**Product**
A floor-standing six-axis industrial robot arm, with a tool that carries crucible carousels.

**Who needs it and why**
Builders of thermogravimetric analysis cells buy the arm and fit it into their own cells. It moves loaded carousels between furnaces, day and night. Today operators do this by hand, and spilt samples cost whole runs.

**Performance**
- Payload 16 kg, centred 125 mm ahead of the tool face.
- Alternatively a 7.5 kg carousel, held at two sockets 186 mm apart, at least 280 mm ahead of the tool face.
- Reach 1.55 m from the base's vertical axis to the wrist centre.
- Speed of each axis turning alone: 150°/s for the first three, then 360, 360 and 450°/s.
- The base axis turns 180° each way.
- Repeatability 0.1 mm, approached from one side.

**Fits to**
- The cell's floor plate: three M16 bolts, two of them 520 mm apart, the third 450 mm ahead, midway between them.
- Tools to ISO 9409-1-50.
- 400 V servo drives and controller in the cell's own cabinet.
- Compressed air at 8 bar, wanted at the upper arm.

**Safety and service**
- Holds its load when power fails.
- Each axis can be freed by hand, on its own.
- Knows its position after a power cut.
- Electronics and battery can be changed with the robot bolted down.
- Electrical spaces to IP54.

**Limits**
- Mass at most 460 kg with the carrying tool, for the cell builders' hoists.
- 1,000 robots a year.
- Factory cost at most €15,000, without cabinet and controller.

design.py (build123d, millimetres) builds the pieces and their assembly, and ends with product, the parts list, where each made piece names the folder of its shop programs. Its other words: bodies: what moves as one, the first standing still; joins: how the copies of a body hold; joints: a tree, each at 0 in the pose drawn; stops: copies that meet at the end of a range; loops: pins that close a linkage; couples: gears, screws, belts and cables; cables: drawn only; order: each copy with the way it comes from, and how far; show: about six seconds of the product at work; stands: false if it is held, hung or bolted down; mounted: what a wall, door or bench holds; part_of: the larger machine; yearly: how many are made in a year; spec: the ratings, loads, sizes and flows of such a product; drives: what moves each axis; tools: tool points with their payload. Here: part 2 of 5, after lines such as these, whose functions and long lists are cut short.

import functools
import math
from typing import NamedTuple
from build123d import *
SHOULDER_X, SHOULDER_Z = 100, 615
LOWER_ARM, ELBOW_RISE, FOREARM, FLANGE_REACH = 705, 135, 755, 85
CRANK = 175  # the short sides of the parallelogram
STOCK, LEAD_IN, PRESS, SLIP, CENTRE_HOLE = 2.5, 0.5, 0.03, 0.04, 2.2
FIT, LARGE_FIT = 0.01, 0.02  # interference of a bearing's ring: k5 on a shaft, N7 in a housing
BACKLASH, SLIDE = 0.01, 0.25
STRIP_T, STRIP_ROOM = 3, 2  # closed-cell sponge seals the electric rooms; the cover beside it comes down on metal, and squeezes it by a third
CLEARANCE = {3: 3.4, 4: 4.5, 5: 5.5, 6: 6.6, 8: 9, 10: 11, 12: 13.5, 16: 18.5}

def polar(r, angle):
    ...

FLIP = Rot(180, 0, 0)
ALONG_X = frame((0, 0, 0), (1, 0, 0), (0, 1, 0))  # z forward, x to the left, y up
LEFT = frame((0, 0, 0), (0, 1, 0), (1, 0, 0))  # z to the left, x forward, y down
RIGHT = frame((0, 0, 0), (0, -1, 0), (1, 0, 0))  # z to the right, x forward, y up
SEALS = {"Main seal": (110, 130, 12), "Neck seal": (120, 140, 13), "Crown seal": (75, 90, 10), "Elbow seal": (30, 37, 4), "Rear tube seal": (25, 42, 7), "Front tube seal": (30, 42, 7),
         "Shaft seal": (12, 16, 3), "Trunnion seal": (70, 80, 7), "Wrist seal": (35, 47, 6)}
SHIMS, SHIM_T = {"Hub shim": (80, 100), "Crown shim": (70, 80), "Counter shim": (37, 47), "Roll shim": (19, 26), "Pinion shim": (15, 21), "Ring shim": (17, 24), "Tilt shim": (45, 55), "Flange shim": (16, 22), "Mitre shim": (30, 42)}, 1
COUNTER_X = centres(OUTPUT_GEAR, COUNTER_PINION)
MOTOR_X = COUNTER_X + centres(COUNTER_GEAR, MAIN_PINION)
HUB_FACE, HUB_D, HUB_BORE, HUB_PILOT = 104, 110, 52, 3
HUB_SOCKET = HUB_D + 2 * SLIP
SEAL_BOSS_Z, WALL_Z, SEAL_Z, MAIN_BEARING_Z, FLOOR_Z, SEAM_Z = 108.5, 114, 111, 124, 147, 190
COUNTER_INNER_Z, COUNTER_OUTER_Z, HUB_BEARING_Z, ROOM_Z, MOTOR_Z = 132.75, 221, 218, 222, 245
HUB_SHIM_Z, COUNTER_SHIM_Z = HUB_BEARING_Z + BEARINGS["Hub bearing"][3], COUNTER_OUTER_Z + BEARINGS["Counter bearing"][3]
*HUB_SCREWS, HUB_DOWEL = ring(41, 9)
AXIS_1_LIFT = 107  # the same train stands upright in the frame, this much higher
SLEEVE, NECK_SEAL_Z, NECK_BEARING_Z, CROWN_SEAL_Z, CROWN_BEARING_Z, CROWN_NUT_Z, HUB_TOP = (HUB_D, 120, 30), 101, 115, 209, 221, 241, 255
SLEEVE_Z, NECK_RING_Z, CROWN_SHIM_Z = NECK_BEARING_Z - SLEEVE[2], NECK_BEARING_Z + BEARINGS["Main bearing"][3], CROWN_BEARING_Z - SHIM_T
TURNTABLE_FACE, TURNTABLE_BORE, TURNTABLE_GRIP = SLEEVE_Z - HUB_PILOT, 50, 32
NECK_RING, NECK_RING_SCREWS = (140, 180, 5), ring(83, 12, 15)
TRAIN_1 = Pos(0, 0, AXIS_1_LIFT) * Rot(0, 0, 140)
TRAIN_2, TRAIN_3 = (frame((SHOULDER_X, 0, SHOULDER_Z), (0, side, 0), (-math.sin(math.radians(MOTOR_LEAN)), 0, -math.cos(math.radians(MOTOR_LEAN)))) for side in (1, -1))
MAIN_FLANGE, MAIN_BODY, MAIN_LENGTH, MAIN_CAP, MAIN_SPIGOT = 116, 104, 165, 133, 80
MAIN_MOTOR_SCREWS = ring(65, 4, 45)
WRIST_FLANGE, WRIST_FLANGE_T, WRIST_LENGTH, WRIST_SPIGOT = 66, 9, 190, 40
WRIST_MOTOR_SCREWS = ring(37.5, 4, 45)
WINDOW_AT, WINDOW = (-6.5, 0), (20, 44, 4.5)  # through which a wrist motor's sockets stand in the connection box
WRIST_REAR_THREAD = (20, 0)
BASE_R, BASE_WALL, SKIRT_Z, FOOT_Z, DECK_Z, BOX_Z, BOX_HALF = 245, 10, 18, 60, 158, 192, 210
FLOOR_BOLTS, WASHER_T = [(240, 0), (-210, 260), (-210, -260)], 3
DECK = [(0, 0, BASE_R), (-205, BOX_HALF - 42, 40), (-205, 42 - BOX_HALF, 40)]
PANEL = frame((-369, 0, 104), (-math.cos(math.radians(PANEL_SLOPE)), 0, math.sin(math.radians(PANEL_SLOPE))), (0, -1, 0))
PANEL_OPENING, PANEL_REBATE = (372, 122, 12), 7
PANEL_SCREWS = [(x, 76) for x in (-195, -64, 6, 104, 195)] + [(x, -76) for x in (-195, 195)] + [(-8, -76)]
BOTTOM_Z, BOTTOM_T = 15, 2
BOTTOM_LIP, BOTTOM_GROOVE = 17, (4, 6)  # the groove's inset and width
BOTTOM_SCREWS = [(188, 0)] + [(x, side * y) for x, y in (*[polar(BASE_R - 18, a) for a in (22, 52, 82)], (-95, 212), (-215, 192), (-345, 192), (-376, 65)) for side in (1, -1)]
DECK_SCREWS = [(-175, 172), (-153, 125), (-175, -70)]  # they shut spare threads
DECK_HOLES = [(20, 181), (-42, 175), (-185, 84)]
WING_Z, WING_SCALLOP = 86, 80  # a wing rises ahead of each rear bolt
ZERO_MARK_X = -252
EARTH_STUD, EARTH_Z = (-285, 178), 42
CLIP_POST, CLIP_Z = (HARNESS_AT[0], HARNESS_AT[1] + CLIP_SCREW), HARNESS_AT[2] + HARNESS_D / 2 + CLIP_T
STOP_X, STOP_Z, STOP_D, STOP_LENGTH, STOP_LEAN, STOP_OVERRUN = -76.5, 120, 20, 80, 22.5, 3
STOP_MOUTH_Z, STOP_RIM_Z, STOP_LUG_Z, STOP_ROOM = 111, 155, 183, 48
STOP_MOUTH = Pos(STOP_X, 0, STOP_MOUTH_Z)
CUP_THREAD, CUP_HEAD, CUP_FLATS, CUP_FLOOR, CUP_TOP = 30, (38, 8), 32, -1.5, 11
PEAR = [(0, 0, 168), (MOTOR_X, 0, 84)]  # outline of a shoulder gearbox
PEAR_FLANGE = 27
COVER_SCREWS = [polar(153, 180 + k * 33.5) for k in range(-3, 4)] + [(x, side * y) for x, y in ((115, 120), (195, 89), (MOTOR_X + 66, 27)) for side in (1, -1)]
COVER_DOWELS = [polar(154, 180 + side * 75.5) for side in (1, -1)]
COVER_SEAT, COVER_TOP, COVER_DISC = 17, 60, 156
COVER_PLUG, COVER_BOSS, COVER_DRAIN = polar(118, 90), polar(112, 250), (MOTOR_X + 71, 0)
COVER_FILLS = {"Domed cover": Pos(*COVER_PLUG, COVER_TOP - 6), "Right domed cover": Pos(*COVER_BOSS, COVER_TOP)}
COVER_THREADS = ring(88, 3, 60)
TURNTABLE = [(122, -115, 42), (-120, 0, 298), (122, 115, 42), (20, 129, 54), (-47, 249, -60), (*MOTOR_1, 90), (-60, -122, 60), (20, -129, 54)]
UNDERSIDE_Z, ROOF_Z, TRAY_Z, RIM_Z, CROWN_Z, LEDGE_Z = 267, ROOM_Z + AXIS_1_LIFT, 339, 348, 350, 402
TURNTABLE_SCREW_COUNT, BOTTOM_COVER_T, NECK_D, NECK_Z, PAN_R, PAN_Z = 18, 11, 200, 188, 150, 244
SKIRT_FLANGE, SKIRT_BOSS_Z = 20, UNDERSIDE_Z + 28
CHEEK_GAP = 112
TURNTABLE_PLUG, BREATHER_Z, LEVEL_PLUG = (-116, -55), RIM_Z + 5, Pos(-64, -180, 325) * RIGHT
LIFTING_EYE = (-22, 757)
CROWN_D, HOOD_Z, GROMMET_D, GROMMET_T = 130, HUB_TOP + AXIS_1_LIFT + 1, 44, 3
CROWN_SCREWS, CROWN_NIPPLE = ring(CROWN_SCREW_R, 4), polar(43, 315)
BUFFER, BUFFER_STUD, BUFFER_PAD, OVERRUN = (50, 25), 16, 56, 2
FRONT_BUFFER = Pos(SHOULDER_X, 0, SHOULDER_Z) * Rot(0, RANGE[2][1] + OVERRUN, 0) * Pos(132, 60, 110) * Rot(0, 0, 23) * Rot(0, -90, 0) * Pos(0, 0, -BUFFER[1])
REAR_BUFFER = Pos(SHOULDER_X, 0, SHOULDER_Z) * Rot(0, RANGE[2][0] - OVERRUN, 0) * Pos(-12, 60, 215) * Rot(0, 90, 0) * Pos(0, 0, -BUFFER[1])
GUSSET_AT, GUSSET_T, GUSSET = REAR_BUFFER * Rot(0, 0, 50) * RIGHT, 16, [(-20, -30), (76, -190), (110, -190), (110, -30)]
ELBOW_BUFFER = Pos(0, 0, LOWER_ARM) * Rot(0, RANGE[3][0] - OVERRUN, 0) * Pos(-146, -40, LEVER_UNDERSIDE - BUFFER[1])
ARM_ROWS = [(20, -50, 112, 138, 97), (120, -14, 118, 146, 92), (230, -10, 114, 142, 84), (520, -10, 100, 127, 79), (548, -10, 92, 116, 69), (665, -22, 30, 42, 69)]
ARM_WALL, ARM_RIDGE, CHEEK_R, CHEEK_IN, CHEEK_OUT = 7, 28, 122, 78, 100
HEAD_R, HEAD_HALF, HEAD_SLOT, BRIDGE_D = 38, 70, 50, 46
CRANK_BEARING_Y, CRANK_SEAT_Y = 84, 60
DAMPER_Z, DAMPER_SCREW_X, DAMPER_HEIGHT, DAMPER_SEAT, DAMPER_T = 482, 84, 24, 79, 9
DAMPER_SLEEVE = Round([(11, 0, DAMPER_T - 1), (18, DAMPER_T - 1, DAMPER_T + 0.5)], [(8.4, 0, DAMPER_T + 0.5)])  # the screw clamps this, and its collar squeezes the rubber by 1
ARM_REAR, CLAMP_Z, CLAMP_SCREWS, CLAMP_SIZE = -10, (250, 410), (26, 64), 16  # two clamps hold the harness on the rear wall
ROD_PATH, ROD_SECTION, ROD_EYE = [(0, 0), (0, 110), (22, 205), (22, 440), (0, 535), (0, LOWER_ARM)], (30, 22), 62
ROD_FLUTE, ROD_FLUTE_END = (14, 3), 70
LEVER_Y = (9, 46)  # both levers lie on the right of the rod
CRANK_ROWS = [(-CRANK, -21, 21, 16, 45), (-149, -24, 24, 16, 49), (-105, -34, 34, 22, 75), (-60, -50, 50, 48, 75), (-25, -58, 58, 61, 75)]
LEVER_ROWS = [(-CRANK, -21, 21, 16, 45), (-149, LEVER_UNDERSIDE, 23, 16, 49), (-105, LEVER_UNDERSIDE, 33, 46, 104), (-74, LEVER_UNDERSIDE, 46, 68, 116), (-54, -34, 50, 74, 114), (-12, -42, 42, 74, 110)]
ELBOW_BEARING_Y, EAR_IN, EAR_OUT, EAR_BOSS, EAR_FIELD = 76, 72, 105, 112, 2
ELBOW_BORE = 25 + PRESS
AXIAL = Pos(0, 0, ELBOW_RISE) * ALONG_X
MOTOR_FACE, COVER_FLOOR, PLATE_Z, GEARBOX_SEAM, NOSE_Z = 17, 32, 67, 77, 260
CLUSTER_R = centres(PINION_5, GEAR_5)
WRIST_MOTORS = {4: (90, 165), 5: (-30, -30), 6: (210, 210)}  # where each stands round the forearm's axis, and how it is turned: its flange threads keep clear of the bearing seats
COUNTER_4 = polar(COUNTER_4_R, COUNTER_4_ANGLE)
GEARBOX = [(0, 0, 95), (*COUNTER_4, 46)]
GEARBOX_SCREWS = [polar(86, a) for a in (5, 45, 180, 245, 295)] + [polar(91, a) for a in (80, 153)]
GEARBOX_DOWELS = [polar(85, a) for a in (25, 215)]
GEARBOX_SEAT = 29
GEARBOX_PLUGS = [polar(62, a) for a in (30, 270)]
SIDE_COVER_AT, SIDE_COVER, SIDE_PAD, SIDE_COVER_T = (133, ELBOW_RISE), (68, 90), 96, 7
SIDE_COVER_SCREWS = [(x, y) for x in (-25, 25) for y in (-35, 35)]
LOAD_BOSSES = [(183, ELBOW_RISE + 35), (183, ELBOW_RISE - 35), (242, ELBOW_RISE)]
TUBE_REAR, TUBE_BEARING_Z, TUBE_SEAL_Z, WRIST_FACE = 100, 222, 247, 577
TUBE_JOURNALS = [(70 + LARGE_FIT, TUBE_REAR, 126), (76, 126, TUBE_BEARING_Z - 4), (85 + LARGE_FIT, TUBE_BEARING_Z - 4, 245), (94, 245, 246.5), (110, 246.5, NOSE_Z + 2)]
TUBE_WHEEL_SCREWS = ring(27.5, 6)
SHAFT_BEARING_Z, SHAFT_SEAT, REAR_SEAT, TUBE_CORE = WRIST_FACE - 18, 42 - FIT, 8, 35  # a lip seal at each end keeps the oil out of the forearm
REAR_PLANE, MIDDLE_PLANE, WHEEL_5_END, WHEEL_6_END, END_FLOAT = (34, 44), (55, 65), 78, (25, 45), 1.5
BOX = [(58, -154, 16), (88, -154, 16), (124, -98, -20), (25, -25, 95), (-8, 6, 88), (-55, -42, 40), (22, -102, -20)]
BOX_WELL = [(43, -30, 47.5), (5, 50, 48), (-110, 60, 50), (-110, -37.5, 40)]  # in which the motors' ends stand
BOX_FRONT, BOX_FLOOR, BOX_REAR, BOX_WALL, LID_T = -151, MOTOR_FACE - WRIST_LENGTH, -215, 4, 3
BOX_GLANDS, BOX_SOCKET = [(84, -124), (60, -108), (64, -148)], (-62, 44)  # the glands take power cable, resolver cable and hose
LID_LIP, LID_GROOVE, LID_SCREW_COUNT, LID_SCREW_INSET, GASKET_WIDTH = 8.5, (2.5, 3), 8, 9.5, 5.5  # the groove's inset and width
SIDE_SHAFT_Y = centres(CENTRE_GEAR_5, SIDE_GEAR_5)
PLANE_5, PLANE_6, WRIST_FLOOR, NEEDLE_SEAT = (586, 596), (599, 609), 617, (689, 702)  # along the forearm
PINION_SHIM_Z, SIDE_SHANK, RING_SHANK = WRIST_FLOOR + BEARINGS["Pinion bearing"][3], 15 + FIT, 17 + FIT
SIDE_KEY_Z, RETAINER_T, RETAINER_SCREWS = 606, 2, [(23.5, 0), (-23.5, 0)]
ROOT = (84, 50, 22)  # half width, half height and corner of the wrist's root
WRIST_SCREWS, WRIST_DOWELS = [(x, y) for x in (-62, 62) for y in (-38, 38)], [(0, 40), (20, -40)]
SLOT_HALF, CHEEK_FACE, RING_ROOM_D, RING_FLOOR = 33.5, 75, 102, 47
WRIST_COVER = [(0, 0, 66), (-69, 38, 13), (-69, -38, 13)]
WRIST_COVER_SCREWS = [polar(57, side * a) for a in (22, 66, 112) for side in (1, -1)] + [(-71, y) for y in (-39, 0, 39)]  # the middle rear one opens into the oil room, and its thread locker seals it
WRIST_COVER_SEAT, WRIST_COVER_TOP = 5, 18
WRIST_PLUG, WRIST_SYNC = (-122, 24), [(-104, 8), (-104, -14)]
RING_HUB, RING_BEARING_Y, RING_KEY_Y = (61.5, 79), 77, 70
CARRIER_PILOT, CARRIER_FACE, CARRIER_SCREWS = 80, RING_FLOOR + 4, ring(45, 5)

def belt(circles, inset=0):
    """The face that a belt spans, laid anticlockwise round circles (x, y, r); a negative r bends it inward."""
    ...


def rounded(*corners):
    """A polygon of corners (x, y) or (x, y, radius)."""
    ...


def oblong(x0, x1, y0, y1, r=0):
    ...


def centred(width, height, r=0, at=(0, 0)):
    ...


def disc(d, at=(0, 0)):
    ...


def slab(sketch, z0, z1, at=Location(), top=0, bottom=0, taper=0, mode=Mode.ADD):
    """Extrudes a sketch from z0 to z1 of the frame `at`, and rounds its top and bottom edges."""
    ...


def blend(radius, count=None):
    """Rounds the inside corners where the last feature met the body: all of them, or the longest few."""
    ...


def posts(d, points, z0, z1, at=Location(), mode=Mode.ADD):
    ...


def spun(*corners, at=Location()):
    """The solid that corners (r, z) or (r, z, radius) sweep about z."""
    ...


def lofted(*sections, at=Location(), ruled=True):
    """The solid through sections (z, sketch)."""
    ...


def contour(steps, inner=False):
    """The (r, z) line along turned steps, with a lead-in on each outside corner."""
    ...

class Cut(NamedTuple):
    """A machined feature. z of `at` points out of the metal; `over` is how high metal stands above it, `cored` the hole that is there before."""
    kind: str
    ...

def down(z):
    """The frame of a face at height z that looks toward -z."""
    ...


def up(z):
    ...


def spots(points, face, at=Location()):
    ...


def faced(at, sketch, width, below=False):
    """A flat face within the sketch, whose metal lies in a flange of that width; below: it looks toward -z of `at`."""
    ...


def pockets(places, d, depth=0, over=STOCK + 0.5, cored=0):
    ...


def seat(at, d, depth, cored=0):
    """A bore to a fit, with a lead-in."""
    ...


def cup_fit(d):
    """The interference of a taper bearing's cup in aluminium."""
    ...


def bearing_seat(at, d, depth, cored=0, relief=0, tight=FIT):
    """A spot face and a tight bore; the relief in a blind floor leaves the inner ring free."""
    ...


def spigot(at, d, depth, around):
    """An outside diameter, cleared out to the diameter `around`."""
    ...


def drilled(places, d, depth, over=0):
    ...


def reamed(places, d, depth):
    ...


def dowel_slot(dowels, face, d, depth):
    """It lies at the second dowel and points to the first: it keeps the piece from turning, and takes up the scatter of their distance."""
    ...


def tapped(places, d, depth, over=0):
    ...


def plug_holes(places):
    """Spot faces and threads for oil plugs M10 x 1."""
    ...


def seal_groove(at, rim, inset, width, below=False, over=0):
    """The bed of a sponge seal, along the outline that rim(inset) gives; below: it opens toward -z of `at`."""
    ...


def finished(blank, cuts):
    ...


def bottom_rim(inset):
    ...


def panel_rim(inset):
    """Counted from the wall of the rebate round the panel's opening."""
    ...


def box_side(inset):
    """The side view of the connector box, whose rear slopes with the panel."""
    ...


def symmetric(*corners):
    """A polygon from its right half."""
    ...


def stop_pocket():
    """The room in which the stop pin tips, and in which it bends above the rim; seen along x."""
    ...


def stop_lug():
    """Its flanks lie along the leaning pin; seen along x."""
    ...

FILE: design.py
@functools.cache
def base_casting():
    boss_top, ceiling = SLEEVE_Z + AXIS_1_LIFT + STOCK, TURNTABLE_FACE + AXIS_1_LIFT - TURNTABLE_GRIP - 2
    with BuildPart() as part:
        slab(belt(DECK), SKIRT_Z, DECK_Z, top=10, taper=1.5)
        slab(box_side(0), -BOX_HALF, BOX_HALF, RIGHT, top=2.5, bottom=2.5)
        for x, y in FLOOR_BOLTS[1:]:
            foot = [(x, y, 40), (x - 8, y * 0.72, 32), (10, y * 0.8, 34)]
            slab(belt(foot if y > 0 else foot[::-1]), SKIRT_Z, FOOT_Z + 1, top=6)
            blend(8, 1)
            slab((belt(foot if y > 0 else foot[::-1], 7) & oblong(x, 0, -300, 300)) - disc(WING_SCALLOP, (x, y)), FOOT_Z - 4, WING_Z, top=5)
        slab(belt([(*FLOOR_BOLTS[0], 44), (195, 62, 30), (195, -62, 30)]), SKIRT_Z, FOOT_Z + 1, top=6)
        blend(6)
        slab(rounded((200, SKIRT_Z), (276, SKIRT_Z), (276, FOOT_Z), (236, 125), (200, 125)), -42, 42, RIGHT, top=4, bottom=4)  # gussets of the front foot
        add(spun((0, DECK_Z - 5), (135, DECK_Z - 5), (135, DECK_Z + 3, 2), (110, DECK_Z + 4), (100, 178, 6), (62.5, 180, 3), (62, boss_top), (0, boss_top)))
        slab(belt(DECK, BASE_WALL) - centred(80, 84, 24, FLOOR_BOLTS[0]), 0, DECK_Z - BASE_WALL, mode=Mode.SUBTRACT)
        slab(box_side(BASE_WALL), BASE_WALL - BOX_HALF, BOX_HALF - BASE_WALL, RIGHT, mode=Mode.SUBTRACT)
        add(lofted((FOOT_Z + 1, oblong(212, 320, -31, 31, 16)), (DECK_Z + 1, oblong(223, 320, -24, 24, 16))), mode=Mode.SUBTRACT)  # room for the front bolt
        posts(150, [(0, 0)], 120, DECK_Z)  # ribbed hub
        blend(6)
        for angle in range(30, 360, 60):
            slab(rounded((70, 122), (238, 70), (238, DECK_Z - 8), (70, DECK_Z - 8)), -5, 5, Rot(0, 0, angle) * RIGHT)
            blend(6, 4)
        slab(symmetric((25, STOP_MOUTH_Z - STOCK, 4), (56, DECK_Z - 5)), STOP_X - 24, STOP_X + 21, ALONG_X, bottom=4)
        slab(stop_pocket(), STOP_X - STOP_D / 2 - 1.2, STOP_X + STOP_D / 2 + 1.2, ALONG_X, top=3, bottom=3, mode=Mode.SUBTRACT)
        posts(22, [CLIP_POST], CLIP_Z - STOCK, DECK_Z - 5)
        blend(3)
        slab(belt([(*EARTH_STUD, 10), (EARTH_STUD[0], BOX_HALF - 11, 9)]), EARTH_Z - STOCK, EARTH_Z + 22)
        add(spun((0, 70), (58, 70), (55, ceiling, 2), (28, ceiling), (28, 230), (0, 230)), mode=Mode.SUBTRACT)
        posts(56, FLOOR_BOLTS, -STOCK, SKIRT_Z + 5)
        blend(6)
        slab(bottom_rim(1.5) - bottom_rim(BOTTOM_LIP), BOTTOM_Z + BOTTOM_T - STOCK, SKIRT_Z + 8)
        posts(20, BOTTOM_SCREWS, BOTTOM_Z + BOTTOM_T - STOCK, 2 * SKIRT_Z)
        posts(26, DECK_SCREWS, DECK_Z - 22, DECK_Z + 1)
        slab(centred(24, 22, 4, (ZERO_MARK_X, 0)), DECK_Z + 8, BOX_Z - 6, top=2)  # zero mark of axis 1
        blend(3)
        slab(centred(*PANEL_OPENING), -30, 5, PANEL, mode=Mode.SUBTRACT)
    return part.part


def base_cuts():
    top, earth, clip, rim = SLEEVE_Z + AXIS_1_LIFT, Pos(*EARTH_STUD) * down(EARTH_Z), Pos(*CLIP_POST) * down(CLIP_Z), up(BOTTOM_Z + BOTTOM_T)
    return (pockets(spots(FLOOR_BOLTS, down(0)), 60) + drilled(spots(FLOOR_BOLTS, down(0)), CLEARANCE[16], FOOT_Z + 3)
            + [cut for at in spots(FLOOR_BOLTS[1:], down(0)) for cut in seat(at, 35, 20)]  # for the guide sleeves
            + pockets(spots(FLOOR_BOLTS, up(FOOT_Z)), 32)
            + faced(rim, bottom_rim(0), 28, below=True) + seal_groove(rim, bottom_rim, *BOTTOM_GROOVE, below=True) + tapped(spots(BOTTOM_SCREWS, rim * FLIP), 6, 12)
            + pockets([up(top)], 128, cored=56) + seat(up(top), HUB_SOCKET, HUB_PILOT, 56)
            + drilled(spots(HUB_SCREWS, up(top - HUB_PILOT), TRAIN_1 * up(-AXIS_1_LIFT)), CLEARANCE[12], 36)
            + reamed(spots([HUB_DOWEL], up(top - HUB_PILOT), TRAIN_1 * up(-AXIS_1_LIFT)), 10, 14)
            + pockets([down(top - HUB_PILOT - TURNTABLE_GRIP)], 104, cored=56) + pockets([STOP_MOUTH * FLIP], CUP_HEAD[0] + 2) + tapped([STOP_MOUTH * FLIP], CUP_THREAD, CUP_TOP + 2.5)
            + pockets([earth], 22) + pockets([clip], 24) + tapped([earth, clip], 6, 12)
            + pockets(spots(DECK_SCREWS, up(DECK_Z + 0.5)), 28) + tapped(spots(DECK_SCREWS, up(DECK_Z + 0.5)), 8, 14)
            + drilled(spots([(ZERO_MARK_X, y) for y in (-5, 5)], up(BOX_Z - 6)), 4, 6) + drilled(spots(DECK_HOLES, up(DECK_Z)), 6, 4)
            + faced(PANEL, centred(2 * BOX_HALF + 14, 204, 24), 46) + seal_groove(PANEL, panel_rim, 0, 10) + tapped(spots(PANEL_SCREWS, up(0), PANEL), 6, 11.5))


def make_base():
    return finished(base_casting(), base_cuts())


# ================================================================ Frame and its covers

def spaced(sketch, count, first):
    """Points at even steps along an outline."""
    line = sketch.outer_wire()
    return [tuple(line.position_at((k + first) / count))[:2] for k in range(count)]


TURNTABLE_SCREWS, TURNTABLE_DOWELS = spaced(belt(TURNTABLE, 12), TURNTABLE_SCREW_COUNT, 0), spaced(belt(TURNTABLE, 12), 2, 0.5)
FILL_PLUG, DRAIN_PLUG = Pos(*TURNTABLE_PLUG, BREATHER_Z), Pos(*TURNTABLE_PLUG) * down(PAN_Z + 1)


@functools.cache
def frame_casting():
    counter, motor = [(COUNTER_X, 0)], [(MOTOR_X, 0)]
    with BuildPart() as part:
        # Gear room of axis 1, with a tray round its motor
        slab(belt(TURNTABLE), UNDERSIDE_Z - STOCK, RIM_Z, top=3)
        slab(belt(TURNTABLE, 9) & oblong(-400, -55, -300, 300), TRAY_Z, RIM_Z + 1, mode=Mode.SUBTRACT)
        # Pedestal: two hollow legs and a front wall
        add(lofted((TRAY_Z - 4, oblong(-66, 220, -180, 180, 30)), (535, oblong(10, 220, -130, 130, 10))) & lofted((TRAY_Z - 6, belt(TURNTABLE, 1.2)), (540, belt(TURNTABLE, 1.2))))
        slab(rounded((-100, TRAY_Z), (135, TRAY_Z, 16), (150, LEDGE_Z, 6), (240, LEDGE_Z), (240, 560), (-100, 560)), -CHEEK_GAP, CHEEK_GAP, RIGHT, top=8, bottom=8, mode=Mode.SUBTRACT)
        slab(rounded(*GUSSET), -GUSSET_T / 2, GUSSET_T / 2, GUSSET_AT, top=4, bottom=4)
        for side in (1, -1):
            add(lofted((TRAY_Z + 1, centred(180, 38, 5, (-5, side * 143))), (450, centred(180, 12, 5, (-5, side * 130)))), mode=Mode.SUBTRACT)
        slab(centred(60, 16, 4, (30, 184)), UNDERSIDE_Z + 3, UNDERSIDE_Z + 26, top=2)  # calibration pad
        blend(2)
        # Shoulder gearboxes
        for train in (TRAIN_2, TRAIN_3):
            slab(belt(PEAR), FLOOR_Z - 10, SEAM_Z + STOCK, train, bottom=24)
            add(spun((0, WALL_Z), (92, WALL_Z, 30), (150, FLOOR_Z - 7), (150, 150), (0, 150), at=train))
            slab(disc(156), SEAL_BOSS_Z, WALL_Z + 4, train, bottom=2)
            posts(76, counter, COUNTER_INNER_Z - 11, 150, train)
        web = rounded((110, RIM_Z - 2), (150, RIM_Z - 2), (252, 560), (200, 590), (110, 520))  # from the pedestal's front up to each gearbox's rim
        for y0, y1 in ((126, 146), (-146, -126)):
            slab(web, y0, y1, RIGHT, top=6, bottom=6)
        eye = belt([(*LIFTING_EYE, 30), (-22, 685, 22), (75, 756, 18)]) - disc(30, LIFTING_EYE)
        for y0, y1 in ((170, 186), (-186, -170)):
            slab(eye, y0, y1, RIGHT, top=3, bottom=3)
            blend(3)
        slab(disc(BUFFER_PAD), -70, 0, FRONT_BUFFER, top=2, bottom=20)
        slab(belt([(0, 0, BUFFER_PAD / 2), (76, 92, 24)]), -45, 0, REAR_BUFFER, top=2, bottom=10)
        fillet(edges(Select.NEW).group_by(Axis(REAR_BUFFER))[-1], 5)  # the horn's root
        for side in (LEFT, RIGHT):  # a cast hole in the inner wall of each leg
            posts(12, [(0, 0)], CHEEK_GAP - 1, CHEEK_GAP + 8, Pos(25, 0, 474) * side, Mode.SUBTRACT)
        for train in (TRAIN_2, TRAIN_3):  # their gear rooms
            slab(belt(PEAR, PEAR_FLANGE), FLOOR_Z, SEAM_Z + 5, train, bottom=4, mode=Mode.SUBTRACT)
            posts(120, [(0, 0)], WALL_Z - 12, FLOOR_Z + 1, train, Mode.SUBTRACT)
        for angle in (98, 116):  # zero marks of axis 2
            slab(centred(22, 30, 4, (128, 0)), 113, 142, Pos(SHOULDER_X, 0, SHOULDER_Z) * LEFT * Rot(0, 0, -angle), bottom=2)
            blend(3)
        # Bearing bosses and motor pad of axis 1
        posts(CROWN_D, [(0, 0)], ROOF_Z, CROWN_Z + STOCK)
        blend(6)
        posts(76, counter, ROOM_Z, MOTOR_Z + 1, TRAIN_1)
        blend(6)
        slab(centred(MAIN_FLANGE + 4, MAIN_FLANGE + 4, 16, motor[0]), ROOM_Z, MOTOR_Z + STOCK, TRAIN_1)
        posts(30, [TURNTABLE_PLUG], ROOF_Z, BREATHER_Z + STOCK)  # it keeps the breather clear of the oil and of what gathers in the tray
        blend(3)
        slab(belt(TURNTABLE, 12), SKIRT_BOSS_Z, ROOF_Z, top=5, bottom=4, mode=Mode.SUBTRACT)
        slab(belt(TURNTABLE, SKIRT_FLANGE), UNDERSIDE_Z - 5, SKIRT_BOSS_Z + 1, mode=Mode.SUBTRACT)  # it leaves a flange, through which the sprue feeds the bosses
        slab(disc(18, TURNTABLE_PLUG), ROOF_Z - 1, BREATHER_Z - 11, top=3, mode=Mode.SUBTRACT)
        posts(22, TURNTABLE_SCREWS + TURNTABLE_DOWELS, UNDERSIDE_Z - STOCK, SKIRT_BOSS_Z)
        posts(28, [(6, side * (SEAM_Z - 22)) for side in (1, -1)], ROOF_Z - 16, ROOF_Z + 4)  # the lowest thread of each domed cover stays blind
        slab(disc(116), CROWN_SEAL_Z - 3, ROOM_Z + 1, TRAIN_1, bottom=3)
        add(spun((0, 200), (40, 200), (40, CROWN_BEARING_Z + 3), (47, CROWN_BEARING_Z + 3), (47, 275), (0, 275), at=TRAIN_1), mode=Mode.SUBTRACT)
        posts(72, motor, 200, MOTOR_Z + 10, TRAIN_1, Mode.SUBTRACT)
    return part.part


def motor_cuts(at):
    return faced(at, centred(MAIN_FLANGE + 6, MAIN_FLANGE + 6, 17), 34) + seat(at, MAIN_SPIGOT + 2 * SLIDE, 10, 72) + tapped(spots(MAIN_MOTOR_SCREWS, up(0), at), 8, 15)


def inner_counter_seat(train):
    return bearing_seat(train * Pos(COUNTER_X, 0, FLOOR_Z - 1), 47, FLOOR_Z - 1 - COUNTER_INNER_Z, relief=38)


def outer_counter_seat(train):
    """The bearing's shim lies on its floor."""
    return bearing_seat(train * Pos(COUNTER_X, 0) * down(ROOM_Z + 1), 47, COUNTER_SHIM_Z + SHIM_T - ROOM_Z - 1, relief=38)


def dowel_seats(places, depth):
    """Bored with the bearing seats that they line up."""
    return [cut for at in places for cut in seat(at, 8, depth)]


def frame_cuts():
    crown, bearing_z, datum = up(CROWN_Z), CROWN_BEARING_Z + AXIS_1_LIFT, TRAIN_1 * down(CROWN_SEAL_Z - 3)
    cuts = (faced(up(UNDERSIDE_Z), belt(TURNTABLE, -1), 26, below=True) + tapped(spots(TURNTABLE_SCREWS, down(UNDERSIDE_Z)), 8, 16) + dowel_seats(spots(TURNTABLE_DOWELS, down(UNDERSIDE_Z)), 12.5)
            + outer_counter_seat(TRAIN_1) + motor_cuts(TRAIN_1 * Pos(MOTOR_X, 0, MOTOR_Z)) + tapped(spots(CROWN_SCREWS, crown), 5, 12.5)
            + seat(datum, 84, 4, 80)  # bored with the counter shaft's seat; the crown's seats are centred on it
            + pockets([FILL_PLUG], 32) + tapped([FILL_PLUG], 10, 13) + plug_holes([LEVEL_PLUG]) + tapped([FRONT_BUFFER, REAR_BUFFER], 12, BUFFER_STUD + 3)
            + pockets([crown], CROWN_D + 2, cored=94) + seat(crown, 100 - FIT, CROWN_Z - bearing_z, 80) + seat(up(bearing_z), 90, CROWN_BEARING_Z - CROWN_SEAL_Z, 80))
    for train in (TRAIN_2, TRAIN_3):
        cuts += (faced(train * up(SEAM_Z), belt(PEAR, -1), PEAR_FLANGE + 2) + inner_counter_seat(train)
                 + bearing_seat(train * up(FLOOR_Z - 1), 150, FLOOR_Z - 1 - MAIN_BEARING_Z, 120) + seat(train * up(MAIN_BEARING_Z), 130, MAIN_BEARING_Z - SEAL_Z, 120)
                 + tapped(spots(COVER_SCREWS, up(SEAM_Z), train), 8, 16) + dowel_seats(spots(COVER_DOWELS, up(SEAM_Z), train), 12.5))
    return cuts


def make_frame():
    return finished(frame_casting(), frame_cuts())


@functools.cache
def bottom_cover_casting():
    pan, ceiling = [(0, 0, PAN_R), (COUNTER_X, 0, 44)], NECK_SEAL_Z + AXIS_1_LIFT - 4
    with BuildPart() as part:
        slab(belt(TURNTABLE, 0.5), UNDERSIDE_Z - BOTTOM_COVER_T - 1, UNDERSIDE_Z + STOCK, bottom=3)
        slab(belt(pan), PAN_Z - AXIS_1_LIFT, FLOOR_Z + 5, TRAIN_1, bottom=5)
        add(spun((94, NECK_Z), (NECK_D / 2 - 0.5, NECK_Z, 3), (NECK_D / 2, PAN_Z - 9, 8), (NECK_D / 2 + 14, PAN_Z + 1), (63, PAN_Z + 1), (63, ceiling), (93, ceiling, 3)))
        slab(stop_lug(), 66, 96, ALONG_X)
        slab(disc(74, (COUNTER_X, 0)), COUNTER_INNER_Z - 10, FLOOR_Z, TRAIN_1, bottom=8)
        blend(4)
        slab(belt(TURNTABLE, 25), UNDERSIDE_Z - 3, UNDERSIDE_Z + 5, mode=Mode.SUBTRACT)
        slab(belt(pan, 9), FLOOR_Z, FLOOR_Z + 25, TRAIN_1, bottom=2, mode=Mode.SUBTRACT)
        add(spun((0, NECK_SEAL_Z - 8), (63, NECK_SEAL_Z - 8), (63, NECK_BEARING_Z + 3), (72, NECK_BEARING_Z + 3), (72, 160), (0, 160), at=TRAIN_1), mode=Mode.SUBTRACT)
    return part.part


def bottom_cover_cuts():
    ledge = TRAIN_1 * up(NECK_RING_Z)
    return (faced(up(UNDERSIDE_Z), belt(TURNTABLE, -1), 28) + inner_counter_seat(TRAIN_1) + pockets([ledge], NECK_RING[1] + 2, over=FLOOR_Z - NECK_RING_Z + 0.5, cored=144)
            + seat(ledge, 150 - FIT, NECK_RING_Z - NECK_BEARING_Z, 126) + seat(TRAIN_1 * up(NECK_BEARING_Z), 140, NECK_BEARING_Z - NECK_SEAL_Z, 126) + tapped(spots(NECK_RING_SCREWS, up(0), ledge), 6, 13)
            + drilled(spots(TURNTABLE_SCREWS, up(UNDERSIDE_Z)), CLEARANCE[8], 14) + dowel_seats(spots(TURNTABLE_DOWELS[:1], up(UNDERSIDE_Z)), 13) + dowel_slot(TURNTABLE_DOWELS, up(UNDERSIDE_Z), 8, 13)
            + pockets(spots(TURNTABLE_SCREWS, down(UNDERSIDE_Z - BOTTOM_COVER_T)), 16) + pockets([DRAIN_PLUG], 18) + tapped([Pos(*TURNTABLE_PLUG, FLOOR_Z + AXIS_1_LIFT)], 10, 12))


def make_bottom_cover():
    return finished(bottom_cover_casting(), bottom_cover_cuts())


@functools.cache
def domed_cover_casting():
    roof, boss = ROOM_Z - SEAM_Z, HUB_BEARING_Z - 5 - SEAM_Z
    with BuildPart() as part:
        slab(belt(PEAR), -STOCK, 15, top=4)
        add(spun((0, 5), (163, 5), (163, 16), (143, 48, 45), (96, COVER_TOP + 1, 60), (0, COVER_TOP + 1)))
        slab(belt([(60, 0, 141), (MOTOR_X, 0, 78)]), 10, 41, top=16, taper=14)
        blend(6, 2)
        slab(centred(MAIN_FLANGE + 4, MAIN_FLANGE + 4, 16, (MOTOR_X, 0)), 20, MOTOR_Z - SEAM_Z + STOCK)
        slab(disc(72, (COUNTER_X, 0)), 20, MOTOR_Z - SEAM_Z - 0.5, top=4)
        slab(disc(44, COVER_BOSS), 40, COVER_TOP + 2, top=7)
        blend(6)
        slab(disc(32, COVER_PLUG), 35, COVER_TOP - 3)
        add(spun((0, -5), (141, -5), (141, 11), (132, 18), (124, 40, 14), (92, 51, 20), (58, 51, 5), (58, boss), (45, boss), (45, 51), (0, 51)), mode=Mode.SUBTRACT)
        slab(disc(71, (COUNTER_X, 0)), roof, 50)
        slab(belt([(COUNTER_X, 0, 85), (MOTOR_X, 0, 37)]), -5, roof, top=3, mode=Mode.SUBTRACT)
        posts(72, [(MOTOR_X, 0)], 0, 65, mode=Mode.SUBTRACT)
    return part.part


def domed_cover_cuts(fill):
    train, mouth, drain = up(-SEAM_Z), HUB_BEARING_Z - 4, Pos(*COVER_DRAIN, COVER_SEAT)
    return (faced(up(0), belt(PEAR, -1), 112, below=True) + bearing_seat(train * down(mouth), 100, HUB_SHIM_Z + SHIM_T - mouth, 90) + outer_counter_seat(train)
            + reamed(spots(COVER_DOWELS[:1], down(0)), 8, COVER_SEAT + 1) + dowel_slot(COVER_DOWELS, down(0), 8, COVER_SEAT + 1)
            + motor_cuts(Pos(MOTOR_X, 0, MOTOR_Z - SEAM_Z)) + pockets([up(COVER_TOP)], COVER_DISC, 1.5, over=2)
            + pockets(spots(COVER_SCREWS, up(COVER_SEAT)), 23, over=42) + drilled(spots(COVER_SCREWS, down(0)), CLEARANCE[8], COVER_SEAT + 1) + pockets(spots(COVER_DOWELS, up(COVER_SEAT)), 20, over=42)
            + pockets([fill], 26, over=6) + tapped([fill], 16, 26)
            + pockets([drain], 20, over=42) + tapped([drain], 10, 13) + pockets([Pos(COVER_DRAIN[0] - 10, 0) * FLIP], 24, 6, over=0)  # the recess leads the oil from the sump to the drain plug
            + pockets(spots(COVER_THREADS, up(COVER_TOP)), 12, over=1.5) + tapped(spots(COVER_THREADS, up(COVER_TOP)), 5, 4))


def make_domed_cover():
    return finished(domed_cover_casting(), domed_cover_cuts(COVER_FILLS["Domed cover"]))


def make_right_domed_cover():
    return finished(domed_cover_casting(), domed_cover_cuts(COVER_FILLS["Right domed cover"]))


# ================================================================ Lower arm and linkage

def arm_section(z, inset=0):
    """The roof-shaped section of the lower arm at height z."""
    a, b = next((a, b) for a, b in zip(ARM_ROWS, ARM_ROWS[1:]) if z <= b[0] or b is ARM_ROWS[-1])
    rear, edge, ridge, half = (u + (v - u) * (z - a[0]) / (b[0] - a[0]) for u, v in zip(a[1:], b[1:]))
    r, half = max(10 - inset, 4), min(half - inset, CHEEK_IN - 1) if inset > 0 else half - inset
    side = [(rear + inset, half, r), (edge - 0.6 * inset, half, r), (ridge - inset, ARM_RIDGE - 0.2 * inset, r + 8)]
    return rounded(*[(x, -y, k) for x, y, k in side], *side[::-1])

@functools.cache
def lower_arm_casting():
    heights = [row[0] for row in ARM_ROWS]
    with BuildPart() as part:
        add(lofted(*[(z, arm_section(z)) for z in heights]))
        slab(disc(2 * CHEEK_R), -CHEEK_OUT - 1, CHEEK_OUT + 1, RIGHT, top=6, bottom=6)
        blend(6)
        slab(belt([(0, LOWER_ARM, HEAD_R), (4, 640, 22), (22, 640, 24)]), 1.5 - HEAD_HALF, HEAD_HALF - 1.5, RIGHT, top=3, bottom=3)
        slab(disc(BUFFER[0] + 2), -42, 0, ELBOW_BUFFER, top=1)
        add(lofted(*[(z, arm_section(z, ARM_WALL)) for z in (10, *heights[1:-1], 630)]), mode=Mode.SUBTRACT)
        slab(rounded((-140, -140), (170, -140), (170, 22), (96, 22), (96, 112), (-140, 138)), -CHEEK_IN, CHEEK_IN, RIGHT, mode=Mode.SUBTRACT)
        slab(rounded((-74, 0), (74, 0), (36, 62, 30), (-36, 62, 30)), 90, 170, ALONG_X, mode=Mode.SUBTRACT)  # the arch in front
        slab(rounded((-60, 760), (-60, 672), (0, 660), (0, 590), (60, 545), (140, 545), (140, 760)), -HEAD_SLOT, HEAD_SLOT, RIGHT, top=8, bottom=8, mode=Mode.SUBTRACT)  # the harness leaves here
        posts(BRIDGE_D, [(0, LOWER_ARM)], -HEAD_SLOT - 2, HEAD_SLOT + 2, RIGHT)  # it bears the clamp of the elbow's nuts, and is the harness's bending radius
        blend(4)
        posts(136, [(0, 0)], CHEEK_IN + 2, HUB_FACE + HUB_PILOT + STOCK, LEFT)
        blend(6)
        posts(46, [(0, 0)], 0, 120, LEFT, Mode.SUBTRACT)
        posts(140, [(0, 0)], 0, 120, RIGHT, Mode.SUBTRACT)
        for side in (LEFT, RIGHT):
            posts(60, [(0, 0)], 60, HEAD_HALF + STOCK, up(LOWER_ARM) * side)
            blend(3)
            posts(20, [(DAMPER_SCREW_X, 0)], 62, 76, up(DAMPER_Z) * side)
            blend(3)
    return part.part


SYNC = LEFT * Rot(0, 0, -76) * Pos(101, 0, CHEEK_OUT)
SYNC_SCREWS = [(0, -26), (0, 26)]
CHEEK_HOLES = [polar(108, angle) for angle in (-8, 2, 19, 29)]  # for the cams of a position switch
DAMPER_SEATS = [Pos(DAMPER_SCREW_X, 0, DAMPER_Z) * side * up(DAMPER_SEAT) for side in (LEFT, RIGHT)]


def clamp_screws(z):
    return [Pos(ARM_REAR, y, z) * ALONG_X * FLIP for y in CLAMP_SCREWS]


def lower_arm_cuts():
    hub, head = LEFT * up(HUB_FACE), [up(LOWER_ARM) * side * up(HEAD_HALF) for side in (LEFT, RIGHT)]
    return (pockets([hub * up(HUB_PILOT)], 138, cored=46) + seat(hub * up(HUB_PILOT), HUB_SOCKET, HUB_PILOT, 46)
            + drilled(spots(HUB_SCREWS, up(0), hub), CLEARANCE[12], 28) + reamed(spots([HUB_DOWEL], up(0), hub), 10, 14)
            + pockets([LEFT * down(CHEEK_IN + 1)], 104, cored=46) + bearing_seat(RIGHT * up(CHEEK_OUT), 150, CHEEK_OUT - CRANK_BEARING_Y, 140)
            + pockets(head, 62) + seat(head[0], ELBOW_BORE, 2) + seat(head[1], ELBOW_BORE, 2) + reamed(head[:1], ELBOW_BORE, 2 * HEAD_HALF + 3)
            + pockets(DAMPER_SEATS, 12) + tapped(DAMPER_SEATS, 8, 16) + drilled([at for z in CLAMP_Z for at in clamp_screws(z)], CLEARANCE[5], ARM_WALL + 1)
            + tapped(spots(SYNC_SCREWS, up(1), SYNC), 5, 9) + tapped(spots(CHEEK_HOLES, up(CHEEK_OUT + 1), LEFT), 6, 10) + tapped([ELBOW_BUFFER], 12, BUFFER_STUD + 3))


def make_lower_arm():
    return finished(lower_arm_casting(), lower_arm_cuts())


PIN = Pos(-CRANK, 0, 0) * RIGHT


def lever(*rows):
    """A lever that runs back through rows (x, underside, top, near y, far y) on the right, with the boss for the rod's pin."""
    add(lofted(*[(x, oblong(-far, -near, low, high, 7)) for x, low, high, near, far in rows], at=ALONG_X))
    slab(disc(48), LEVER_Y[0] + 5, LEVER_Y[1] + STOCK, PIN, bottom=3)
    posts(26, [(0, 0)], LEVER_Y[0] - STOCK, LEVER_Y[0] + 6, PIN)


def lever_cuts():
    return pockets([PIN * up(LEVER_Y[1])], 50) + pockets([PIN * down(LEVER_Y[0])], 30) + reamed([PIN * up(LEVER_Y[1])], 20, LEVER_Y[1] - LEVER_Y[0] + 2)


@functools.cache
def parallel_arm_casting():
    with BuildPart() as part:
        lever(*CRANK_ROWS)
        slab(disc(134), CRANK_SEAT_Y - STOCK, CHEEK_IN - 2, RIGHT, bottom=3)
        posts(128, [(0, 0)], CHEEK_IN - 3, HUB_FACE + HUB_PILOT + STOCK, RIGHT)
        posts(46, [(0, 0)], 40, 120, RIGHT, Mode.SUBTRACT)
    return part.part


def parallel_arm_cuts():
    hub = RIGHT * up(HUB_FACE)
    return (lever_cuts() + pockets([hub * up(HUB_PILOT)], 132, cored=46) + seat(hub * up(HUB_PILOT), HUB_SOCKET, HUB_PILOT, 46)
            + spigot(hub * up(HUB_PILOT), 120 + LARGE_FIT, HUB_FACE + HUB_PILOT - CRANK_BEARING_Y, 132)
            + drilled(spots(HUB_SCREWS, up(0), hub), CLEARANCE[12], 48) + reamed(spots([HUB_DOWEL], up(0), hub), 10, 14) + pockets([RIGHT * down(CRANK_SEAT_Y)], 104, over=10, cored=46))


def make_parallel_arm():
    return finished(parallel_arm_casting(), parallel_arm_cuts())


ROD_EYES = [(0, 0), (0, LOWER_ARM)]


@functools.cache
def tie_rod_casting():
    half, ends = ROD_SECTION[0] / 2, (0, len(ROD_PATH) - 1)
    edge = lambda w, short=0, r=0: [(x + w, min(max(z, short), LOWER_ARM - short), r if k in ends else 120) for k, (x, z) in enumerate(ROD_PATH)]
    flute = rounded(*edge(ROD_FLUTE[0] / 2, ROD_FLUTE_END, 6), *edge(-ROD_FLUTE[0] / 2, ROD_FLUTE_END, 6)[::-1])
    with BuildPart() as part:
        slab(rounded(*edge(half), *edge(-half)[::-1]), -ROD_SECTION[1] / 2, ROD_SECTION[1] / 2, RIGHT, top=5, bottom=5)
        for side in (1, -1):
            slab(flute, -ROD_FLUTE[1], ROD_FLUTE[1], Pos(0, side * ROD_SECTION[1] / 2) * RIGHT, top=2.5, bottom=2.5, mode=Mode.SUBTRACT)
        for x, z in ROD_EYES:
            slab(belt([(x, z, ROD_EYE / 2), (x, z + math.copysign(62, LOWER_ARM / 2 - z), half + 1)]), -13, 13, RIGHT, top=3, bottom=3)
        posts(54, ROD_EYES, -12.5 - STOCK, 0, RIGHT)
        posts(27, ROD_EYES, -20, 20, RIGHT, Mode.SUBTRACT)
        posts(40, ROD_EYES, 7, 20, RIGHT, Mode.SUBTRACT)
    return part.part


def tie_rod_cuts():
    return [cut for at in spots(ROD_EYES, down(-12.5), RIGHT) for cut in bearing_seat(at, 47, 21.5, 27)]


def make_tie_rod():
    return finished(tie_rod_casting(), tie_rod_cuts())


def make_damper():
    """The band on which the upper arm lands, 2 degrees past the range of axis 3."""
    z0, z1 = -DAMPER_HEIGHT / 2, DAMPER_HEIGHT / 2
    outside = DAMPER_SEAT + DAMPER_T
    with BuildPart() as part:
        side = [(DAMPER_SCREW_X - 14, outside), (108, outside, 14), (148, 36, 12)]
        slab(rounded(*[(x, -y, *r) for x, y, *r in side], *side[::-1]), z0, z1)
        slab(belt([(DAMPER_SCREW_X, 0, 12.5), (200, 0, 12.5)]), -100, 100, RIGHT, mode=Mode.INTERSECT)
        add(lofted(*[(z, arm_section(DAMPER_Z + z, -0.1)) for z in (z0 - 1, z1 + 1)]), mode=Mode.SUBTRACT)
        posts(DAMPER_SLEEVE.outer[0][0], [(DAMPER_SCREW_X, 0)], -100, 100, RIGHT, Mode.SUBTRACT)
    return part.part


# ================================================================ Upper arm

def wrist_motor_face(axis):
    angle, turn = WRIST_MOTORS[axis]
    return Pos(*polar(CLUSTER_R, angle), MOTOR_FACE) * Rot(0, 0, turn) * FLIP


SIDE_COVER_FACE = Pos(SIDE_COVER_AT[0], 0, SIDE_COVER_AT[1]) * LEFT * up(SIDE_PAD)


@functools.cache
def upper_arm_casting():
    ear = rounded((0, -42), (120, -42, 55), (240, 118), (232, 140), (85, 140), (85, 75), (56, 75, 8), (48, 41, 12), (0, 41))
    with BuildPart() as ears:
        slab(ear, -EAR_OUT, EAR_OUT, RIGHT, top=7, bottom=7)
        slab(rounded((-110, -60), (110, -60), (110, 55, 30), (70, 135), (-70, 135), (-110, 55, 30)), -10, 260, ALONG_X, mode=Mode.INTERSECT)
        slab(disc(90), -EAR_BOSS - STOCK, EAR_BOSS + STOCK, RIGHT)
        blend(6)
        for y0, y1 in ((EAR_OUT - EAR_FIELD, EAR_OUT + 5), (-EAR_OUT - 5, EAR_FIELD - EAR_OUT)):  # a sunk field in each ear
            slab(rounded((58, -20, 6), (90, -20, 20), (138, 44, 4), (84, 44, 10), (58, 22, 6)), y0, y1, RIGHT, top=1.5, bottom=1.5, mode=Mode.SUBTRACT)
        slab(rounded((-EAR_IN, -70), (EAR_IN, -70), (EAR_IN, 82, 14), (-EAR_IN, 82, 14)), -60, 270, ALONG_X, mode=Mode.SUBTRACT)
    with BuildPart() as part:
        add(ears.part)
        slab(belt(GEARBOX, -2), -20, GEARBOX_SEAM - STOCK, AXIAL, mode=Mode.SUBTRACT)
        lever(*LEVER_ROWS)
        slab(belt(GEARBOX), GEARBOX_SEAM - STOCK, 100, AXIAL, top=7)
        add(spun((0, 90), (90, 90), (90, 99), (77, 114, 20), (76, 222), (80, 226, 2), (80, NOSE_Z + STOCK), (0, NOSE_Z + STOCK), at=AXIAL))
        slab(disc(44, COUNTER_4), 90, 118, AXIAL, top=6)
        blend(6)
        slab(centred(SIDE_COVER[0] + 4, SIDE_COVER[1] + 4, 14), -50, STOCK, SIDE_COVER_FACE)
        blend(3, 1)
        for x, z in LOAD_BOSSES:  # for the user's own equipment
            posts(25, [(x, -z)], 55, 84 + STOCK, LEFT)
            blend(3)
        slab(belt([(0, 0, 74), (*COUNTER_4, 18)]), 70, 102, AXIAL, mode=Mode.SUBTRACT)
        add(spun((0, 100), (46, 100), (46, 130), (68, 134, 6), (68, 210, 6), (55, 214), (55, 270), (0, 270), at=AXIAL), mode=Mode.SUBTRACT)
        slab(centred(34, 52, 8, (6, 0)), -45, 5, SIDE_COVER_FACE, mode=Mode.SUBTRACT)
        posts(29, [(0, 0)], -130, 130, RIGHT, Mode.SUBTRACT)
    return part.part


def upper_arm_cuts():
    cuts = (faced(AXIAL * up(GEARBOX_SEAM), belt(GEARBOX, -0.5), 33, below=True) + tapped(spots(GEARBOX_SCREWS, down(GEARBOX_SEAM), AXIAL), 6, 14)
            + reamed(spots(GEARBOX_DOWELS, down(GEARBOX_SEAM), AXIAL), 6, 10) + bearing_seat(AXIAL * down(TUBE_REAR + 3), 100, 20 + SHIM_T, 92, tight=cup_fit(100))
            + seat(AXIAL * Pos(*COUNTER_4) * down(102), 26 - FIT, 8) + pockets([AXIAL * Pos(*COUNTER_4) * down(110)], 20, 1, over=0)
            + pockets([AXIAL * up(NOSE_Z)], 164, cored=110) + seat(AXIAL * up(NOSE_Z), 130, NOSE_Z - TUBE_SEAL_Z, 110) + seat(AXIAL * up(TUBE_SEAL_Z), 120 - cup_fit(120), TUBE_SEAL_Z - TUBE_BEARING_Z, 110)
            + faced(SIDE_COVER_FACE, centred(SIDE_COVER[0] + 6, SIDE_COVER[1] + 6, 15), 28) + tapped(spots(SIDE_COVER_SCREWS, up(0), SIDE_COVER_FACE), 5, 11) + lever_cuts())
    for x, z in LOAD_BOSSES:
        cuts += pockets([Pos(x, 0, z) * LEFT * up(84)], 26, over=18) + tapped([Pos(x, 0, z) * LEFT * up(84)], 8, 9)
    for side in (LEFT, RIGHT):
        cuts += (pockets([side * up(EAR_BOSS)], 92, cored=29) + seat(side * up(EAR_BOSS), 52, 14, 29) + seat(side * up(EAR_BOSS - 14), 47 - cup_fit(47), EAR_BOSS - 14 - ELBOW_BEARING_Y, 29)
                 + seat(side * up(ELBOW_BEARING_Y), SEALS["Elbow seal"][1], ELBOW_BEARING_Y - EAR_IN + 1, 29))
    return cuts


def make_upper_arm_housing():
    return finished(upper_arm_casting(), upper_arm_cuts())


@functools.cache
def motor_housing_casting():
    with BuildPart() as part:
        slab(belt(GEARBOX), MOTOR_FACE - STOCK, PLATE_Z + STOCK, bottom=6)
        for angle in (85, 112):  # two ribs on the counter wheel's lobe
            slab(centred(12, 8, 3.5, (45, 0)), MOTOR_FACE + 5, PLATE_Z - 14, Pos(*COUNTER_4) * Rot(0, 0, angle), top=3, bottom=3)
        slab(belt([(0, 0, 74), (*COUNTER_4, 38)]), COVER_FLOOR, PLATE_Z + 5, mode=Mode.SUBTRACT)
        posts(34, [polar(CLUSTER_R, angle) for angle, _ in WRIST_MOTORS.values()], 10, 40, mode=Mode.SUBTRACT)
    return part.part


def motor_housing_cuts():
    stub_floor = WHEEL_6_END[0] - END_FLOAT
    cuts = (faced(up(PLATE_Z), belt(GEARBOX, -1), 24) + reamed(spots(GEARBOX_DOWELS[:1], up(PLATE_Z)), 6, 10) + dowel_slot(GEARBOX_DOWELS, up(PLATE_Z), 6, 10)
            + bearing_seat(up(COVER_FLOOR - 1), 32, COVER_FLOOR - 1 - stub_floor) + pockets([up(stub_floor)], 24, 2.5, over=0) + bearing_seat(Pos(*COUNTER_4, COVER_FLOOR - 1), 26, 8, relief=20)
            + faced(up(MOTOR_FACE), belt(GEARBOX, -1), 96, below=True)
            + pockets(spots(GEARBOX_SCREWS, down(GEARBOX_SEAT)), 24, over=GEARBOX_SEAT - MOTOR_FACE) + drilled(spots(GEARBOX_SCREWS, down(GEARBOX_SEAT)), CLEARANCE[6], 42)
            + tapped(spots(GEARBOX_PLUGS, down(MOTOR_FACE)), 10, 18))
    for axis in WRIST_MOTORS:
        cuts += seat(wrist_motor_face(axis), WRIST_SPIGOT + 2 * SLIDE, 9, 34) + tapped(spots(WRIST_MOTOR_SCREWS, up(0), wrist_motor_face(axis)), 5, 9.5)
    return cuts


def make_motor_housing():
    return finished(motor_housing_casting(), motor_housing_cuts())


def box_screw(axis):
    return wrist_motor_face(axis) * Pos(*WRIST_REAR_THREAD, WRIST_LENGTH)


def box_rim(inset):
    return belt(BOX, inset)


def window_rim(inset):
    """Counted from the edge of a motor's gasket."""
    (width, length, r), out = WINDOW, GASKET_WIDTH - inset
    return centred(width + 2 * out, length + 2 * out, r + out, WINDOW_AT)


LID_SCREWS = spaced(box_rim(LID_SCREW_INSET), LID_SCREW_COUNT, 0)


@functools.cache
def connection_box_casting():
    with BuildPart() as part:
        slab(box_rim(0), BOX_REAR - STOCK, BOX_FRONT, top=1.5)
        slab(box_rim(BOX_WALL), BOX_REAR + 5, BOX_FLOOR - 6, mode=Mode.SUBTRACT)
        slab(box_rim(LID_LIP), BOX_REAR - 5, BOX_REAR + 6, mode=Mode.SUBTRACT)
        slab((box_rim(BOX_WALL) & oblong(30, 130, -200, 52)) - belt(BOX_WELL, -BOX_WALL - 0.5), BOX_FLOOR - 7, BOX_FRONT - 6, mode=Mode.SUBTRACT)
        slab(box_rim(BOX_WALL) & belt(BOX_WELL), BOX_FLOOR - 1.5, BOX_FRONT + 1, mode=Mode.SUBTRACT)
        slab(oblong(-30, 58, 54, 120, 4), BOX_FLOOR - 1.5, BOX_FRONT + 1, mode=Mode.SUBTRACT)  # notch over the upper motor
        posts(15, LID_SCREWS, BOX_REAR - STOCK, BOX_REAR + 14)
        posts(28, [BOX_SOCKET], BOX_FLOOR - 8, BOX_FLOOR + STOCK)
        for axis in WRIST_MOTORS:
            posts(18, [(0, 0)], -STOCK, 6 + STOCK, box_screw(axis))
            slab(window_rim(0.5), WRIST_LENGTH + STRIP_ROOM - STOCK, WRIST_LENGTH + 3, wrist_motor_face(axis))
            slab(window_rim(GASKET_WIDTH), WRIST_LENGTH - 5, WRIST_LENGTH + 12, wrist_motor_face(axis), mode=Mode.SUBTRACT)
    return part.part


def connection_box_cuts():
    screws, glands = [box_screw(axis) for axis in WRIST_MOTORS], spots(BOX_GLANDS, up(BOX_FRONT - 0.5))
    return (faced(up(BOX_REAR), box_rim(-1), 19, below=True) + seal_groove(up(BOX_REAR), box_rim, *LID_GROOVE, below=True) + tapped(spots(LID_SCREWS, down(BOX_REAR)), 4, 9)
            + [cut for axis in WRIST_MOTORS for cut in seal_groove(wrist_motor_face(axis) * up(WRIST_LENGTH), window_rim, -0.5, 10, below=True, over=0.5)]
            + pockets([at * up(6) for at in screws], 20) + drilled([at * up(6) for at in screws], CLEARANCE[6], 10) + pockets([at * FLIP for at in screws], 20)
            + pockets(glands, 24) + tapped(glands, 16, 10) + pockets([Pos(*BOX_SOCKET, BOX_FLOOR)], 30) + tapped([Pos(*BOX_SOCKET, BOX_FLOOR)], 16, 12))


def make_connection_box():
    return finished(connection_box_casting(), connection_box_cuts())


def tube_outside():
    """The forearm between its collar and its flange, as (r, z)."""
    return [(67, NOSE_Z + 2), (67, NOSE_Z + 7, 2), (58, 292, 40), (50, 500, 100), (49.5, 504), (48, 507), (48, 550)]


@functools.cache
def forearm_casting(stock=STOCK):
    """With a stock of 0, its journals and its face are as turned."""
    journals = [(r + stock, z - stock) for r, z in contour(TUBE_JOURNALS)[:-2]] if not stock else [(38 + stock, TUBE_REAR - stock), (38 + stock, 205), (43 + stock, 212), (47 + stock, 238), (55 + stock, 243)]
    core = TUBE_CORE / 2
    bore = [(core, WRIST_FACE + stock), (core, 551), (41, 536, 6), (51, 285, 20), (31, 225, 20), (30, 125), (core, 116), (core, TUBE_REAR - stock)]
    with BuildPart() as part:
        add(spun(*journals, (55 + stock, NOSE_Z + 2 - stock), (67, NOSE_Z + 2 - stock), *tube_outside()[1:], (48, WRIST_FACE + stock), *bore))
        slab(centred(2 * ROOT[0] - 2, 2 * ROOT[1] - 2, ROOT[2] - 1) - disc(60), WRIST_FACE - 13, WRIST_FACE + stock, bottom=4)
        blend(6)
        add(lofted((544, centred(88, 40, 14)), (WRIST_FACE - 12, centred(150, 50, 14))) - spun((0, 500), (44, 500), (44, 600), (0, 600)))
        blend(6)
        for side in (1, -1):
            slab(centred(40, 10, 3, (0, side * 45.5)), 530, WRIST_FACE - 12)  # zero mark pads
    return part.part


def forearm_cuts():
    front = up(WRIST_FACE)
    return (seat(front, SHAFT_SEAT, WRIST_FACE - SHAFT_BEARING_Z, TUBE_CORE) + seat(down(TUBE_REAR), SHAFT_SEAT, REAR_SEAT, TUBE_CORE) + tapped(spots(TUBE_WHEEL_SCREWS, down(TUBE_REAR)), 5, 11)
            + drilled(spots(WRIST_SCREWS, front), CLEARANCE[8], 16) + reamed(spots(WRIST_DOWELS[:1], front), 6, 9) + dowel_slot(WRIST_DOWELS, front, 6, 9))


def make_forearm_tube():
    return finished(forearm_casting(0), forearm_cuts())


# ================================================================ Wrist

FROM_ELBOW = Pos(-FOREARM, 0, 0) * ALONG_X
SIDE_SHAFTS = [(SIDE_SHAFT_Y, 0), (-SIDE_SHAFT_Y, 0)]
WRIST_SIDE = LEFT * up(ROOT[0])
WRIST_OIL_PLUGS = [side * Pos(WRIST_PLUG[0], -WRIST_PLUG[1], ROOT[0] - 2) for side in (LEFT, RIGHT)]


@functools.cache
def wrist_casting():
    width, height = 2 * ROOT[0], 2 * ROOT[1]
    slot = [(80, 80), (-130, 80), (-130, 47, 3), (-82, 41, 10), (-52, 22, 12)]
    with BuildPart() as part:
        add(lofted((WRIST_FACE - STOCK, centred(width, height, ROOT[2])), (668, centred(width, height + 12, ROOT[2])), at=FROM_ELBOW))
        slab(belt([(0, 0, 66.5), (-90, 43, 12), (-90, -43, 12)]), -71, 71, RIGHT, top=4, bottom=4)
        blend(3)
        slab(belt(WRIST_COVER, 0.5), -CHEEK_FACE - STOCK, CHEEK_FACE + STOCK, RIGHT)
        blend(2)
        slab(rounded(*slot, *[(x, -y, *r) for x, y, *r in slot[::-1]]), -SLOT_HALF, SLOT_HALF, RIGHT, mode=Mode.SUBTRACT)
        for side in (LEFT, RIGHT):  # rooms of the ring gears
            add(spun((0, 20), (37, 20), (37, RING_FLOOR + STOCK), (48.5, RING_FLOOR + STOCK), (48.5, 85), (0, 85), at=side), mode=Mode.SUBTRACT)
        slab(belt([(x, 0, 30) for x, _ in SIDE_SHAFTS]), WRIST_FACE - 5, WRIST_FLOOR - STOCK, FROM_ELBOW, mode=Mode.SUBTRACT)
        slab(centred(144, 60, 14), WRIST_FLOOR + 15, WRIST_FLOOR + 48, FROM_ELBOW, top=8, bottom=4, mode=Mode.SUBTRACT)  # oil room
        posts(16, [(x, y) for x in (-22, 22) for y in (-18, 18)], WRIST_FLOOR - 5, WRIST_FLOOR + 20, FROM_ELBOW, Mode.SUBTRACT)
        slab(centred(22, 44, 5, (WRIST_SYNC[0][0], 3)), -8, 1.5, WRIST_SIDE)
    return part.part


def wrist_cuts():
    rear, floor = down(WRIST_FACE), down(WRIST_FLOOR)
    cuts = (faced(FROM_ELBOW * up(WRIST_FACE), centred(2 * ROOT[0] + 2, 2 * ROOT[1] + 2, ROOT[2]), 30, below=True)
            + tapped(spots(WRIST_SCREWS, rear, FROM_ELBOW), 8, 19) + reamed(spots(WRIST_DOWELS, rear, FROM_ELBOW), 6, 9)
            + [Cut("slot", FROM_ELBOW * down(WRIST_FLOOR - STOCK), 56, STOCK, sketch=belt([(x, 0, 28) for x, _ in SIDE_SHAFTS]))]
            + seat(FROM_ELBOW * floor, 26 - FIT, 8) + pockets([FROM_ELBOW * down(WRIST_FLOOR + 8)], 20, 1, over=0) + tapped(spots(RETAINER_SCREWS, floor, FROM_ELBOW), 4, 8)
            + tapped(spots([(x, -z) for x, z in WRIST_SYNC], up(1.5), WRIST_SIDE), 5, 7) + plug_holes(WRIST_OIL_PLUGS))
    for at in spots(SIDE_SHAFTS, floor, FROM_ELBOW):
        cuts += (seat(at, 32 - FIT, PINION_SHIM_Z - WRIST_FLOOR) + seat(at * up(WRIST_FLOOR - PINION_SHIM_Z), 28 - LARGE_FIT, NEEDLE_SEAT[1] - PINION_SHIM_Z)
                 + pockets([at * up(WRIST_FLOOR - PINION_SHIM_Z)], 28.25, NEEDLE_SEAT[0] - 1 - PINION_SHIM_Z, over=0)  # the needle bearing slides down to its seat
                 + drilled([at * up(WRIST_FLOOR - NEEDLE_SEAT[1])], 24, 7))
    for side in (LEFT, RIGHT):
        floor = side * up(RING_FLOOR)
        cuts += (faced(side * up(CHEEK_FACE), belt(WRIST_COVER, -1), 36) + seat(side * up(CHEEK_FACE), RING_ROOM_D, CHEEK_FACE - RING_FLOOR, 97) + tapped(spots(WRIST_COVER_SCREWS, up(CHEEK_FACE), side), 5, 9)
                 + pockets([floor], 94, cored=74) + seat(floor, CARRIER_PILOT, RING_FLOOR - SLOT_HALF + 0.5, 74) + tapped(spots(CARRIER_SCREWS, up(0), floor), 5, 9.2)
                 + pockets([floor * Pos(-37.5, 0)], 26, 9))  # room for the ring pinion
    return cuts


def make_wrist_housing():
    return finished(wrist_casting(), wrist_cuts())


@functools.cache
def wrist_cover_casting():
    with BuildPart() as part:
        slab(belt(WRIST_COVER), -STOCK, 9, top=3.5)
        add(spun((0, -2 * STOCK), (53, -2 * STOCK), (53, 8), (36, WRIST_COVER_TOP - 2, 14), (0, WRIST_COVER_TOP - 2)))
        slab(disc(58), 8, WRIST_COVER_TOP, top=1.5)
        add(spun((0, -6), (46, -6), (45, 2), (27, 2), (25, -0.5), (0, -0.5)), mode=Mode.SUBTRACT)
    return part.part


def wrist_cover_cuts():
    return (pockets([down(-STOCK)], 108, cored=88) + spigot(down(-STOCK), RING_ROOM_D - SLIP, STOCK, 190) + bearing_seat(down(RING_BEARING_Y - CHEEK_FACE), 47, 9 + SHIM_T, relief=38)
            + pockets(spots(WRIST_COVER_SCREWS, up(WRIST_COVER_SEAT)), 14, over=6) + drilled(spots(WRIST_COVER_SCREWS, up(WRIST_COVER_SEAT)), CLEARANCE[5], 7))
